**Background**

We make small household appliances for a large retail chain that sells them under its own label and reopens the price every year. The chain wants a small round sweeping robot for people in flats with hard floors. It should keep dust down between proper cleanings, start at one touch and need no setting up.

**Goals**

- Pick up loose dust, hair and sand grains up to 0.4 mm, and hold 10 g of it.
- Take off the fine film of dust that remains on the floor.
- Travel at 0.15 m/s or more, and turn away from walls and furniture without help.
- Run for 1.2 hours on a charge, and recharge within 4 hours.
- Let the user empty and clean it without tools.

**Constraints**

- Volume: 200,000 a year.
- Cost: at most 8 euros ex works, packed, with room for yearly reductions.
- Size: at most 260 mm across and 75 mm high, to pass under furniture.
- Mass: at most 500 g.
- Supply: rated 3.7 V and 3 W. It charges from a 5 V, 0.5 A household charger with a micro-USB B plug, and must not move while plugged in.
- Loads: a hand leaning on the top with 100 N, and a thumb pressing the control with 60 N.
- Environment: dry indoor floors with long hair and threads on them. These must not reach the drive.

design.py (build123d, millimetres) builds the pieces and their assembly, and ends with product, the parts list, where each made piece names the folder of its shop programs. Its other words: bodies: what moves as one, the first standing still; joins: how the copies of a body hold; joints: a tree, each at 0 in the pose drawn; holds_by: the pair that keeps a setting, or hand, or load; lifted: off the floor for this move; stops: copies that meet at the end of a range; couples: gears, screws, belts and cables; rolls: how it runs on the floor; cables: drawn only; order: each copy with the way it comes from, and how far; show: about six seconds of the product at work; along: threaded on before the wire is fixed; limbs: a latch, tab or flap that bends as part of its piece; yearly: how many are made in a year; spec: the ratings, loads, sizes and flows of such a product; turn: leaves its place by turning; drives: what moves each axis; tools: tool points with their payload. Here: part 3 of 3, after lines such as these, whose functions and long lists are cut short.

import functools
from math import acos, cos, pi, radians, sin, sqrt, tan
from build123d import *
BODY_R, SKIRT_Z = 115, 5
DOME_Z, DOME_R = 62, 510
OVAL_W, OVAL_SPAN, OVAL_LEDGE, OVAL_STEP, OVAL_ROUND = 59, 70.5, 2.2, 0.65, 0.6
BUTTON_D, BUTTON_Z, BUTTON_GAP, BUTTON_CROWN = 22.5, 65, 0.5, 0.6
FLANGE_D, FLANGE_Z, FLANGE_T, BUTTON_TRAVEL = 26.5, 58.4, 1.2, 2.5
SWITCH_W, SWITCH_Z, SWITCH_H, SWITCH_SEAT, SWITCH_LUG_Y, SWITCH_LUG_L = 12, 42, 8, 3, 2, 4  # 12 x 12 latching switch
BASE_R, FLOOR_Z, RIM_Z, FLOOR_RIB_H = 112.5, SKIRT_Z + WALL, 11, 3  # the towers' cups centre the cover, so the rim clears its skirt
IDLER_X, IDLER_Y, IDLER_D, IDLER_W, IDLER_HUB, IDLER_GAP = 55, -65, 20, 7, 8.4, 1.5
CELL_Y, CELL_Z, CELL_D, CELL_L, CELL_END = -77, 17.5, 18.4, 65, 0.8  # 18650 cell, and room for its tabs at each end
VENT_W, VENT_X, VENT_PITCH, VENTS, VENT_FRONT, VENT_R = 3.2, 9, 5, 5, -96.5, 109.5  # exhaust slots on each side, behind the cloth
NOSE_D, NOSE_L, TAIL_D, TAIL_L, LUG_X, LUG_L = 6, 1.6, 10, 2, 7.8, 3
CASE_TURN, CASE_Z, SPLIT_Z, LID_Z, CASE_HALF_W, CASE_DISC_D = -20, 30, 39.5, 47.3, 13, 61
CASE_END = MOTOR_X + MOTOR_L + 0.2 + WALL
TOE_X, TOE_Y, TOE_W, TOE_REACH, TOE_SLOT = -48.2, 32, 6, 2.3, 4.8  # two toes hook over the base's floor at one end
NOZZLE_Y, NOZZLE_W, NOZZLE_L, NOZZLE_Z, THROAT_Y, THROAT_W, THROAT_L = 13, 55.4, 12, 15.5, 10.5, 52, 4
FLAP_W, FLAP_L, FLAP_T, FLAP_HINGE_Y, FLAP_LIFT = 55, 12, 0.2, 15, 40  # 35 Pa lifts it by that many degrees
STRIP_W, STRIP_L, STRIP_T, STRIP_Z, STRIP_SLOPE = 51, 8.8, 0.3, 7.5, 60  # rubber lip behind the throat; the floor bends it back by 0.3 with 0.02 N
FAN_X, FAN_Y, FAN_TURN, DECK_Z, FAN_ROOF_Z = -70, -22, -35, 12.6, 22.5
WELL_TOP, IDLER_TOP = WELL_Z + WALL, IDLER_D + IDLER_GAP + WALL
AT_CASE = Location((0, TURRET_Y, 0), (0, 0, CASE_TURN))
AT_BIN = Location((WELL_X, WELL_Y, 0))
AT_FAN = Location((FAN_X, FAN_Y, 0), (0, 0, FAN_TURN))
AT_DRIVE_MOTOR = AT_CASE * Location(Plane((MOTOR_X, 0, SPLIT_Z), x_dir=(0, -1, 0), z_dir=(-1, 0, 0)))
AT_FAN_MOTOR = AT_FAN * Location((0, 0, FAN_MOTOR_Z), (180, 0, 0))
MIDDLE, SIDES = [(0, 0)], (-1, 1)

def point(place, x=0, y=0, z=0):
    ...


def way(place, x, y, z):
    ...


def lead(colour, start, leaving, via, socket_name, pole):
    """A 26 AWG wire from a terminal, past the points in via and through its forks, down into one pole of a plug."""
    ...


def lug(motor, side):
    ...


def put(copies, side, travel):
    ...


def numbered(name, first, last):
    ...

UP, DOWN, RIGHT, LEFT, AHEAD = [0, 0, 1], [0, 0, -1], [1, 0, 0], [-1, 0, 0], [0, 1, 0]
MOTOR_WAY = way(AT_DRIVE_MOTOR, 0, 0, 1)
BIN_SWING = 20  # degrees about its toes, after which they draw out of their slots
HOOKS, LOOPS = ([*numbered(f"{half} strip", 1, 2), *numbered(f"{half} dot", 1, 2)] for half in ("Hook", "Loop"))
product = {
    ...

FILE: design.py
    # Rails: 5 V 0.5 A from the micro-USB socket J1 to the charger; 3.7 V 0.6 A (1.8 A at start) from the cell, through a 1.1 A resettable fuse and the
    # board's protection. Cell (plus, thermistor, minus, thermistor's return): BT1. The thermistor returns to the board's ground, so nothing bypasses the cut-off.
    # Latching switch, the only stop, in the plus line of both motors: J4. Transistor Q3 behind it opens that line while 5 V is plugged in.
    # Fan motor: J3, 0.35 A running and 1.05 A stalled, behind its own resettable fuse that holds 0.4 A and trips by 0.8 A.
    # Drive motor: J5, 0.25 A running and 0.75 A stalled, behind one that holds 0.3 A and trips by 0.6 A.
    "cables": [
        *[lead(colour, [CELL_L / 2, CELL_Y - 2 * (pole - 1), CELL_Z + 5], RIGHT, [[IDLER_X - 8, CELL_Y + 3 - pole, IDLER_TOP + 3 + 1.4 * pole]], "cell", pole)
          for pole, colour in enumerate(("red", "white", "black", "white"))],
        lead("red", lug(AT_FAN_MOTOR, 1), way(AT_FAN, 1, 0, 0), [[FAN_X + 22, FAN_Y - 5, WELL_TOP + 8]], "fan", 0),
        lead("black", lug(AT_FAN_MOTOR, -1), way(AT_FAN, -1, 0, 0),
             [point(AT_FAN, -15, 7, WELL_TOP + 15), point(AT_FAN, -4, 15, WELL_TOP + 12), [FAN_X + 24, FAN_Y + 4, WELL_TOP + 8]], "fan", 1),
        *[lead("yellow", [SWITCH_W / 2 + SWITCH_LUG_L, side * SWITCH_LUG_Y, SWITCH_Z + 1.5], RIGHT, [], "switch", pole) for pole, side in enumerate(SIDES)],
        *[lead(colour, lug(AT_DRIVE_MOTOR, -side), way(AT_CASE, 1, 0, 0), [point(AT_CASE, CASE_END + 11 + 4 * side, side * LUG_X - 8, SPLIT_Z - 3 - side)], "drive", pole)
          for pole, (colour, side) in enumerate((("red", 1), ("black", -1)))],
    ],
    "order": [
        {"group": "drive motor", "steps": [{"put": ["Drive motor can-1", "Drive motor rotor-1"]}, put("Motor pinion-1", MOTOR_WAY, 8)]},
        {"group": "output shaft", "steps": [{"put": ["Output shaft-1"]}, put("Mitre gear-1", UP, 32)]},
        {"group": "firm wheel", "steps": [{"put": ["Firm wheel-1"]}, put("Tyre-1", RIGHT, 10)]},
        {"group": "loose wheel", "steps": [{"put": ["Loose wheel-1"]}, put("Tyre-2", LEFT, 10)]},
        {"group": "axle", "steps": [{"put": ["Axle-1"]}, put("@loose wheel", RIGHT, 42), put("Mitre gear-2", RIGHT, 18), put("@firm wheel", RIGHT, 10)]},
        {"group": "drive", "steps": [
            {"put": ["Gear case-1"]}, put("Turret body-1", DOWN, 12), put("@output shaft", DOWN, 36), put("Output gear-1", UP, 14),
            put(numbered("Pin", 1, 2), UP, 10), put("Middle gear-1", UP, 15), put("@drive motor", UP, 18), put("Crown gear-1", UP, 12),
            put("Gear lid-1", UP, 14), put(numbered("Screw", 1, 2), UP, 18),
            put("@axle", DOWN, 18), put("Turret cap-1", DOWN, 16), put(numbered("Screw", 3, 4), DOWN, 18)]},
        {"group": "fan", "steps": [{"put": ["Fan housing-1"]}, put(["Fan motor can-1", "Fan motor rotor-1"], UP, 40), put("Impeller-1", DOWN, 12)]},
        {"group": "left idler", "steps": [{"put": ["Idler-1"]}, put("Pin-3", LEFT, 15)]},
        {"group": "right idler", "steps": [{"put": ["Idler-2"]}, put("Pin-4", RIGHT, 15)]},
        {"group": "board", "steps": [{"put": ["Board-1"]}, put(["USB socket-1", "Cell socket-1", *numbered("Socket", 1, 3)], UP, 8)]},
        {"group": "clamp", "steps": [{"put": ["Cell clamp-1"]}, put("Cell pad-1", DOWN, 5)]},
        {"group": "filter", "steps": [{"put": ["Filter frame-1"]}, put("Filter-1", UP, 5)]},
        {"group": "bin", "steps": [{"put": ["Dust bin-1"]}, put("Valve flap-1", UP, 14), put("Sweeping strip-1", DOWN, 8), put("@filter", UP, 18)]},
        {"group": "cloth", "steps": [{"put": ["Dust cloth-1"]}, put(LOOPS, UP, 5)]},
        {"group": "cloth plate", "steps": [{"put": ["Cloth plate-1"]}, put(HOOKS, DOWN, 5)]},
        {"put": ["Base-1"]},
        put("Duct cover-1", DOWN, 5), put("Gasket-1", DOWN, 5),
        put("@left idler", DOWN, 20), put("@right idler", DOWN, 20),
        put("@cloth plate", DOWN, 15), put(numbered("Guide screw", 1, 2), UP, 20),
        put("@drive", UP, 48), put(numbered("Screw", 5, 6), UP, 28),
        put("@fan", UP, 35), put(numbered("Screw", 7, 8), UP, 38),
        put("Cell-1", UP, 40), put("@clamp", UP, 25), put(numbered("Screw", 9, 10), UP, 25),
        put("@board", UP, 36), put(numbered("Screw", 11, 12), UP, 40),
        put(["Switch body-1", "Switch stem-1"], UP, 12),
        put(["Cell plug-1", *numbered("Plug", 1, 3)], UP, 36),
        put("Button-1", UP, 8), put("Cover-1", UP, 62), put(numbered("Screw", 13, 16), DOWN, 48),
        {"put": ["@bin"], "turn": {"at": point(AT_BIN, TOE_X, 0, FLOOR_Z), "axis": AHEAD, "angle": BIN_SWING}, "path": [[TOE_REACH + 0.1, 0, 0], [0, 0, -25]]},
        put("@cloth", DOWN, 8),
    ],
    "show": [
        {"move": {"button": BUTTON_TRAVEL}, "seconds": 0.4},
        {"move": {"button": BUTTON_TRAVEL / 2}, "seconds": 0.3},  # stays latched
        {"move": {"output shaft": 900, "turret": 900, "fan": 3600, "flap": FLAP_LIFT}, "seconds": 2, "steady": True},  # runs straight and sucks
        {"move": {"output shaft": 1260, "fan": 6300}, "seconds": 1.5, "steady": True},  # is stopped: the turret swings round
        {"move": {"output shaft": 1980, "turret": 1620, "fan": 9000}, "seconds": 1.6, "steady": True},  # runs on
    ],
    "spec": {"size": [2 * BODY_R, 2 * BODY_R, BUTTON_Z], "volts": 3.7, "watts": 3, "run_hours": 1.2,
             "grams": 400,
             "loads": [{"on": "Cover-1", "newtons": 100, "way": DOWN, "at": [0, OVAL_SPAN / 2, DOME_Z]}, {"joint": "button", "newtons": 60}],  # a hand, a thumb
             "flows": [{"of": "air", "bar": 0.002, "in": point(AT_BIN, 0, THROAT_Y, STRIP_Z + 1), "out": [VENT_X, VENT_FRONT - 5, SKIRT_Z + 1],
                        "open": {"flap": FLAP_LIFT}, "bore": 2.5}]},
}
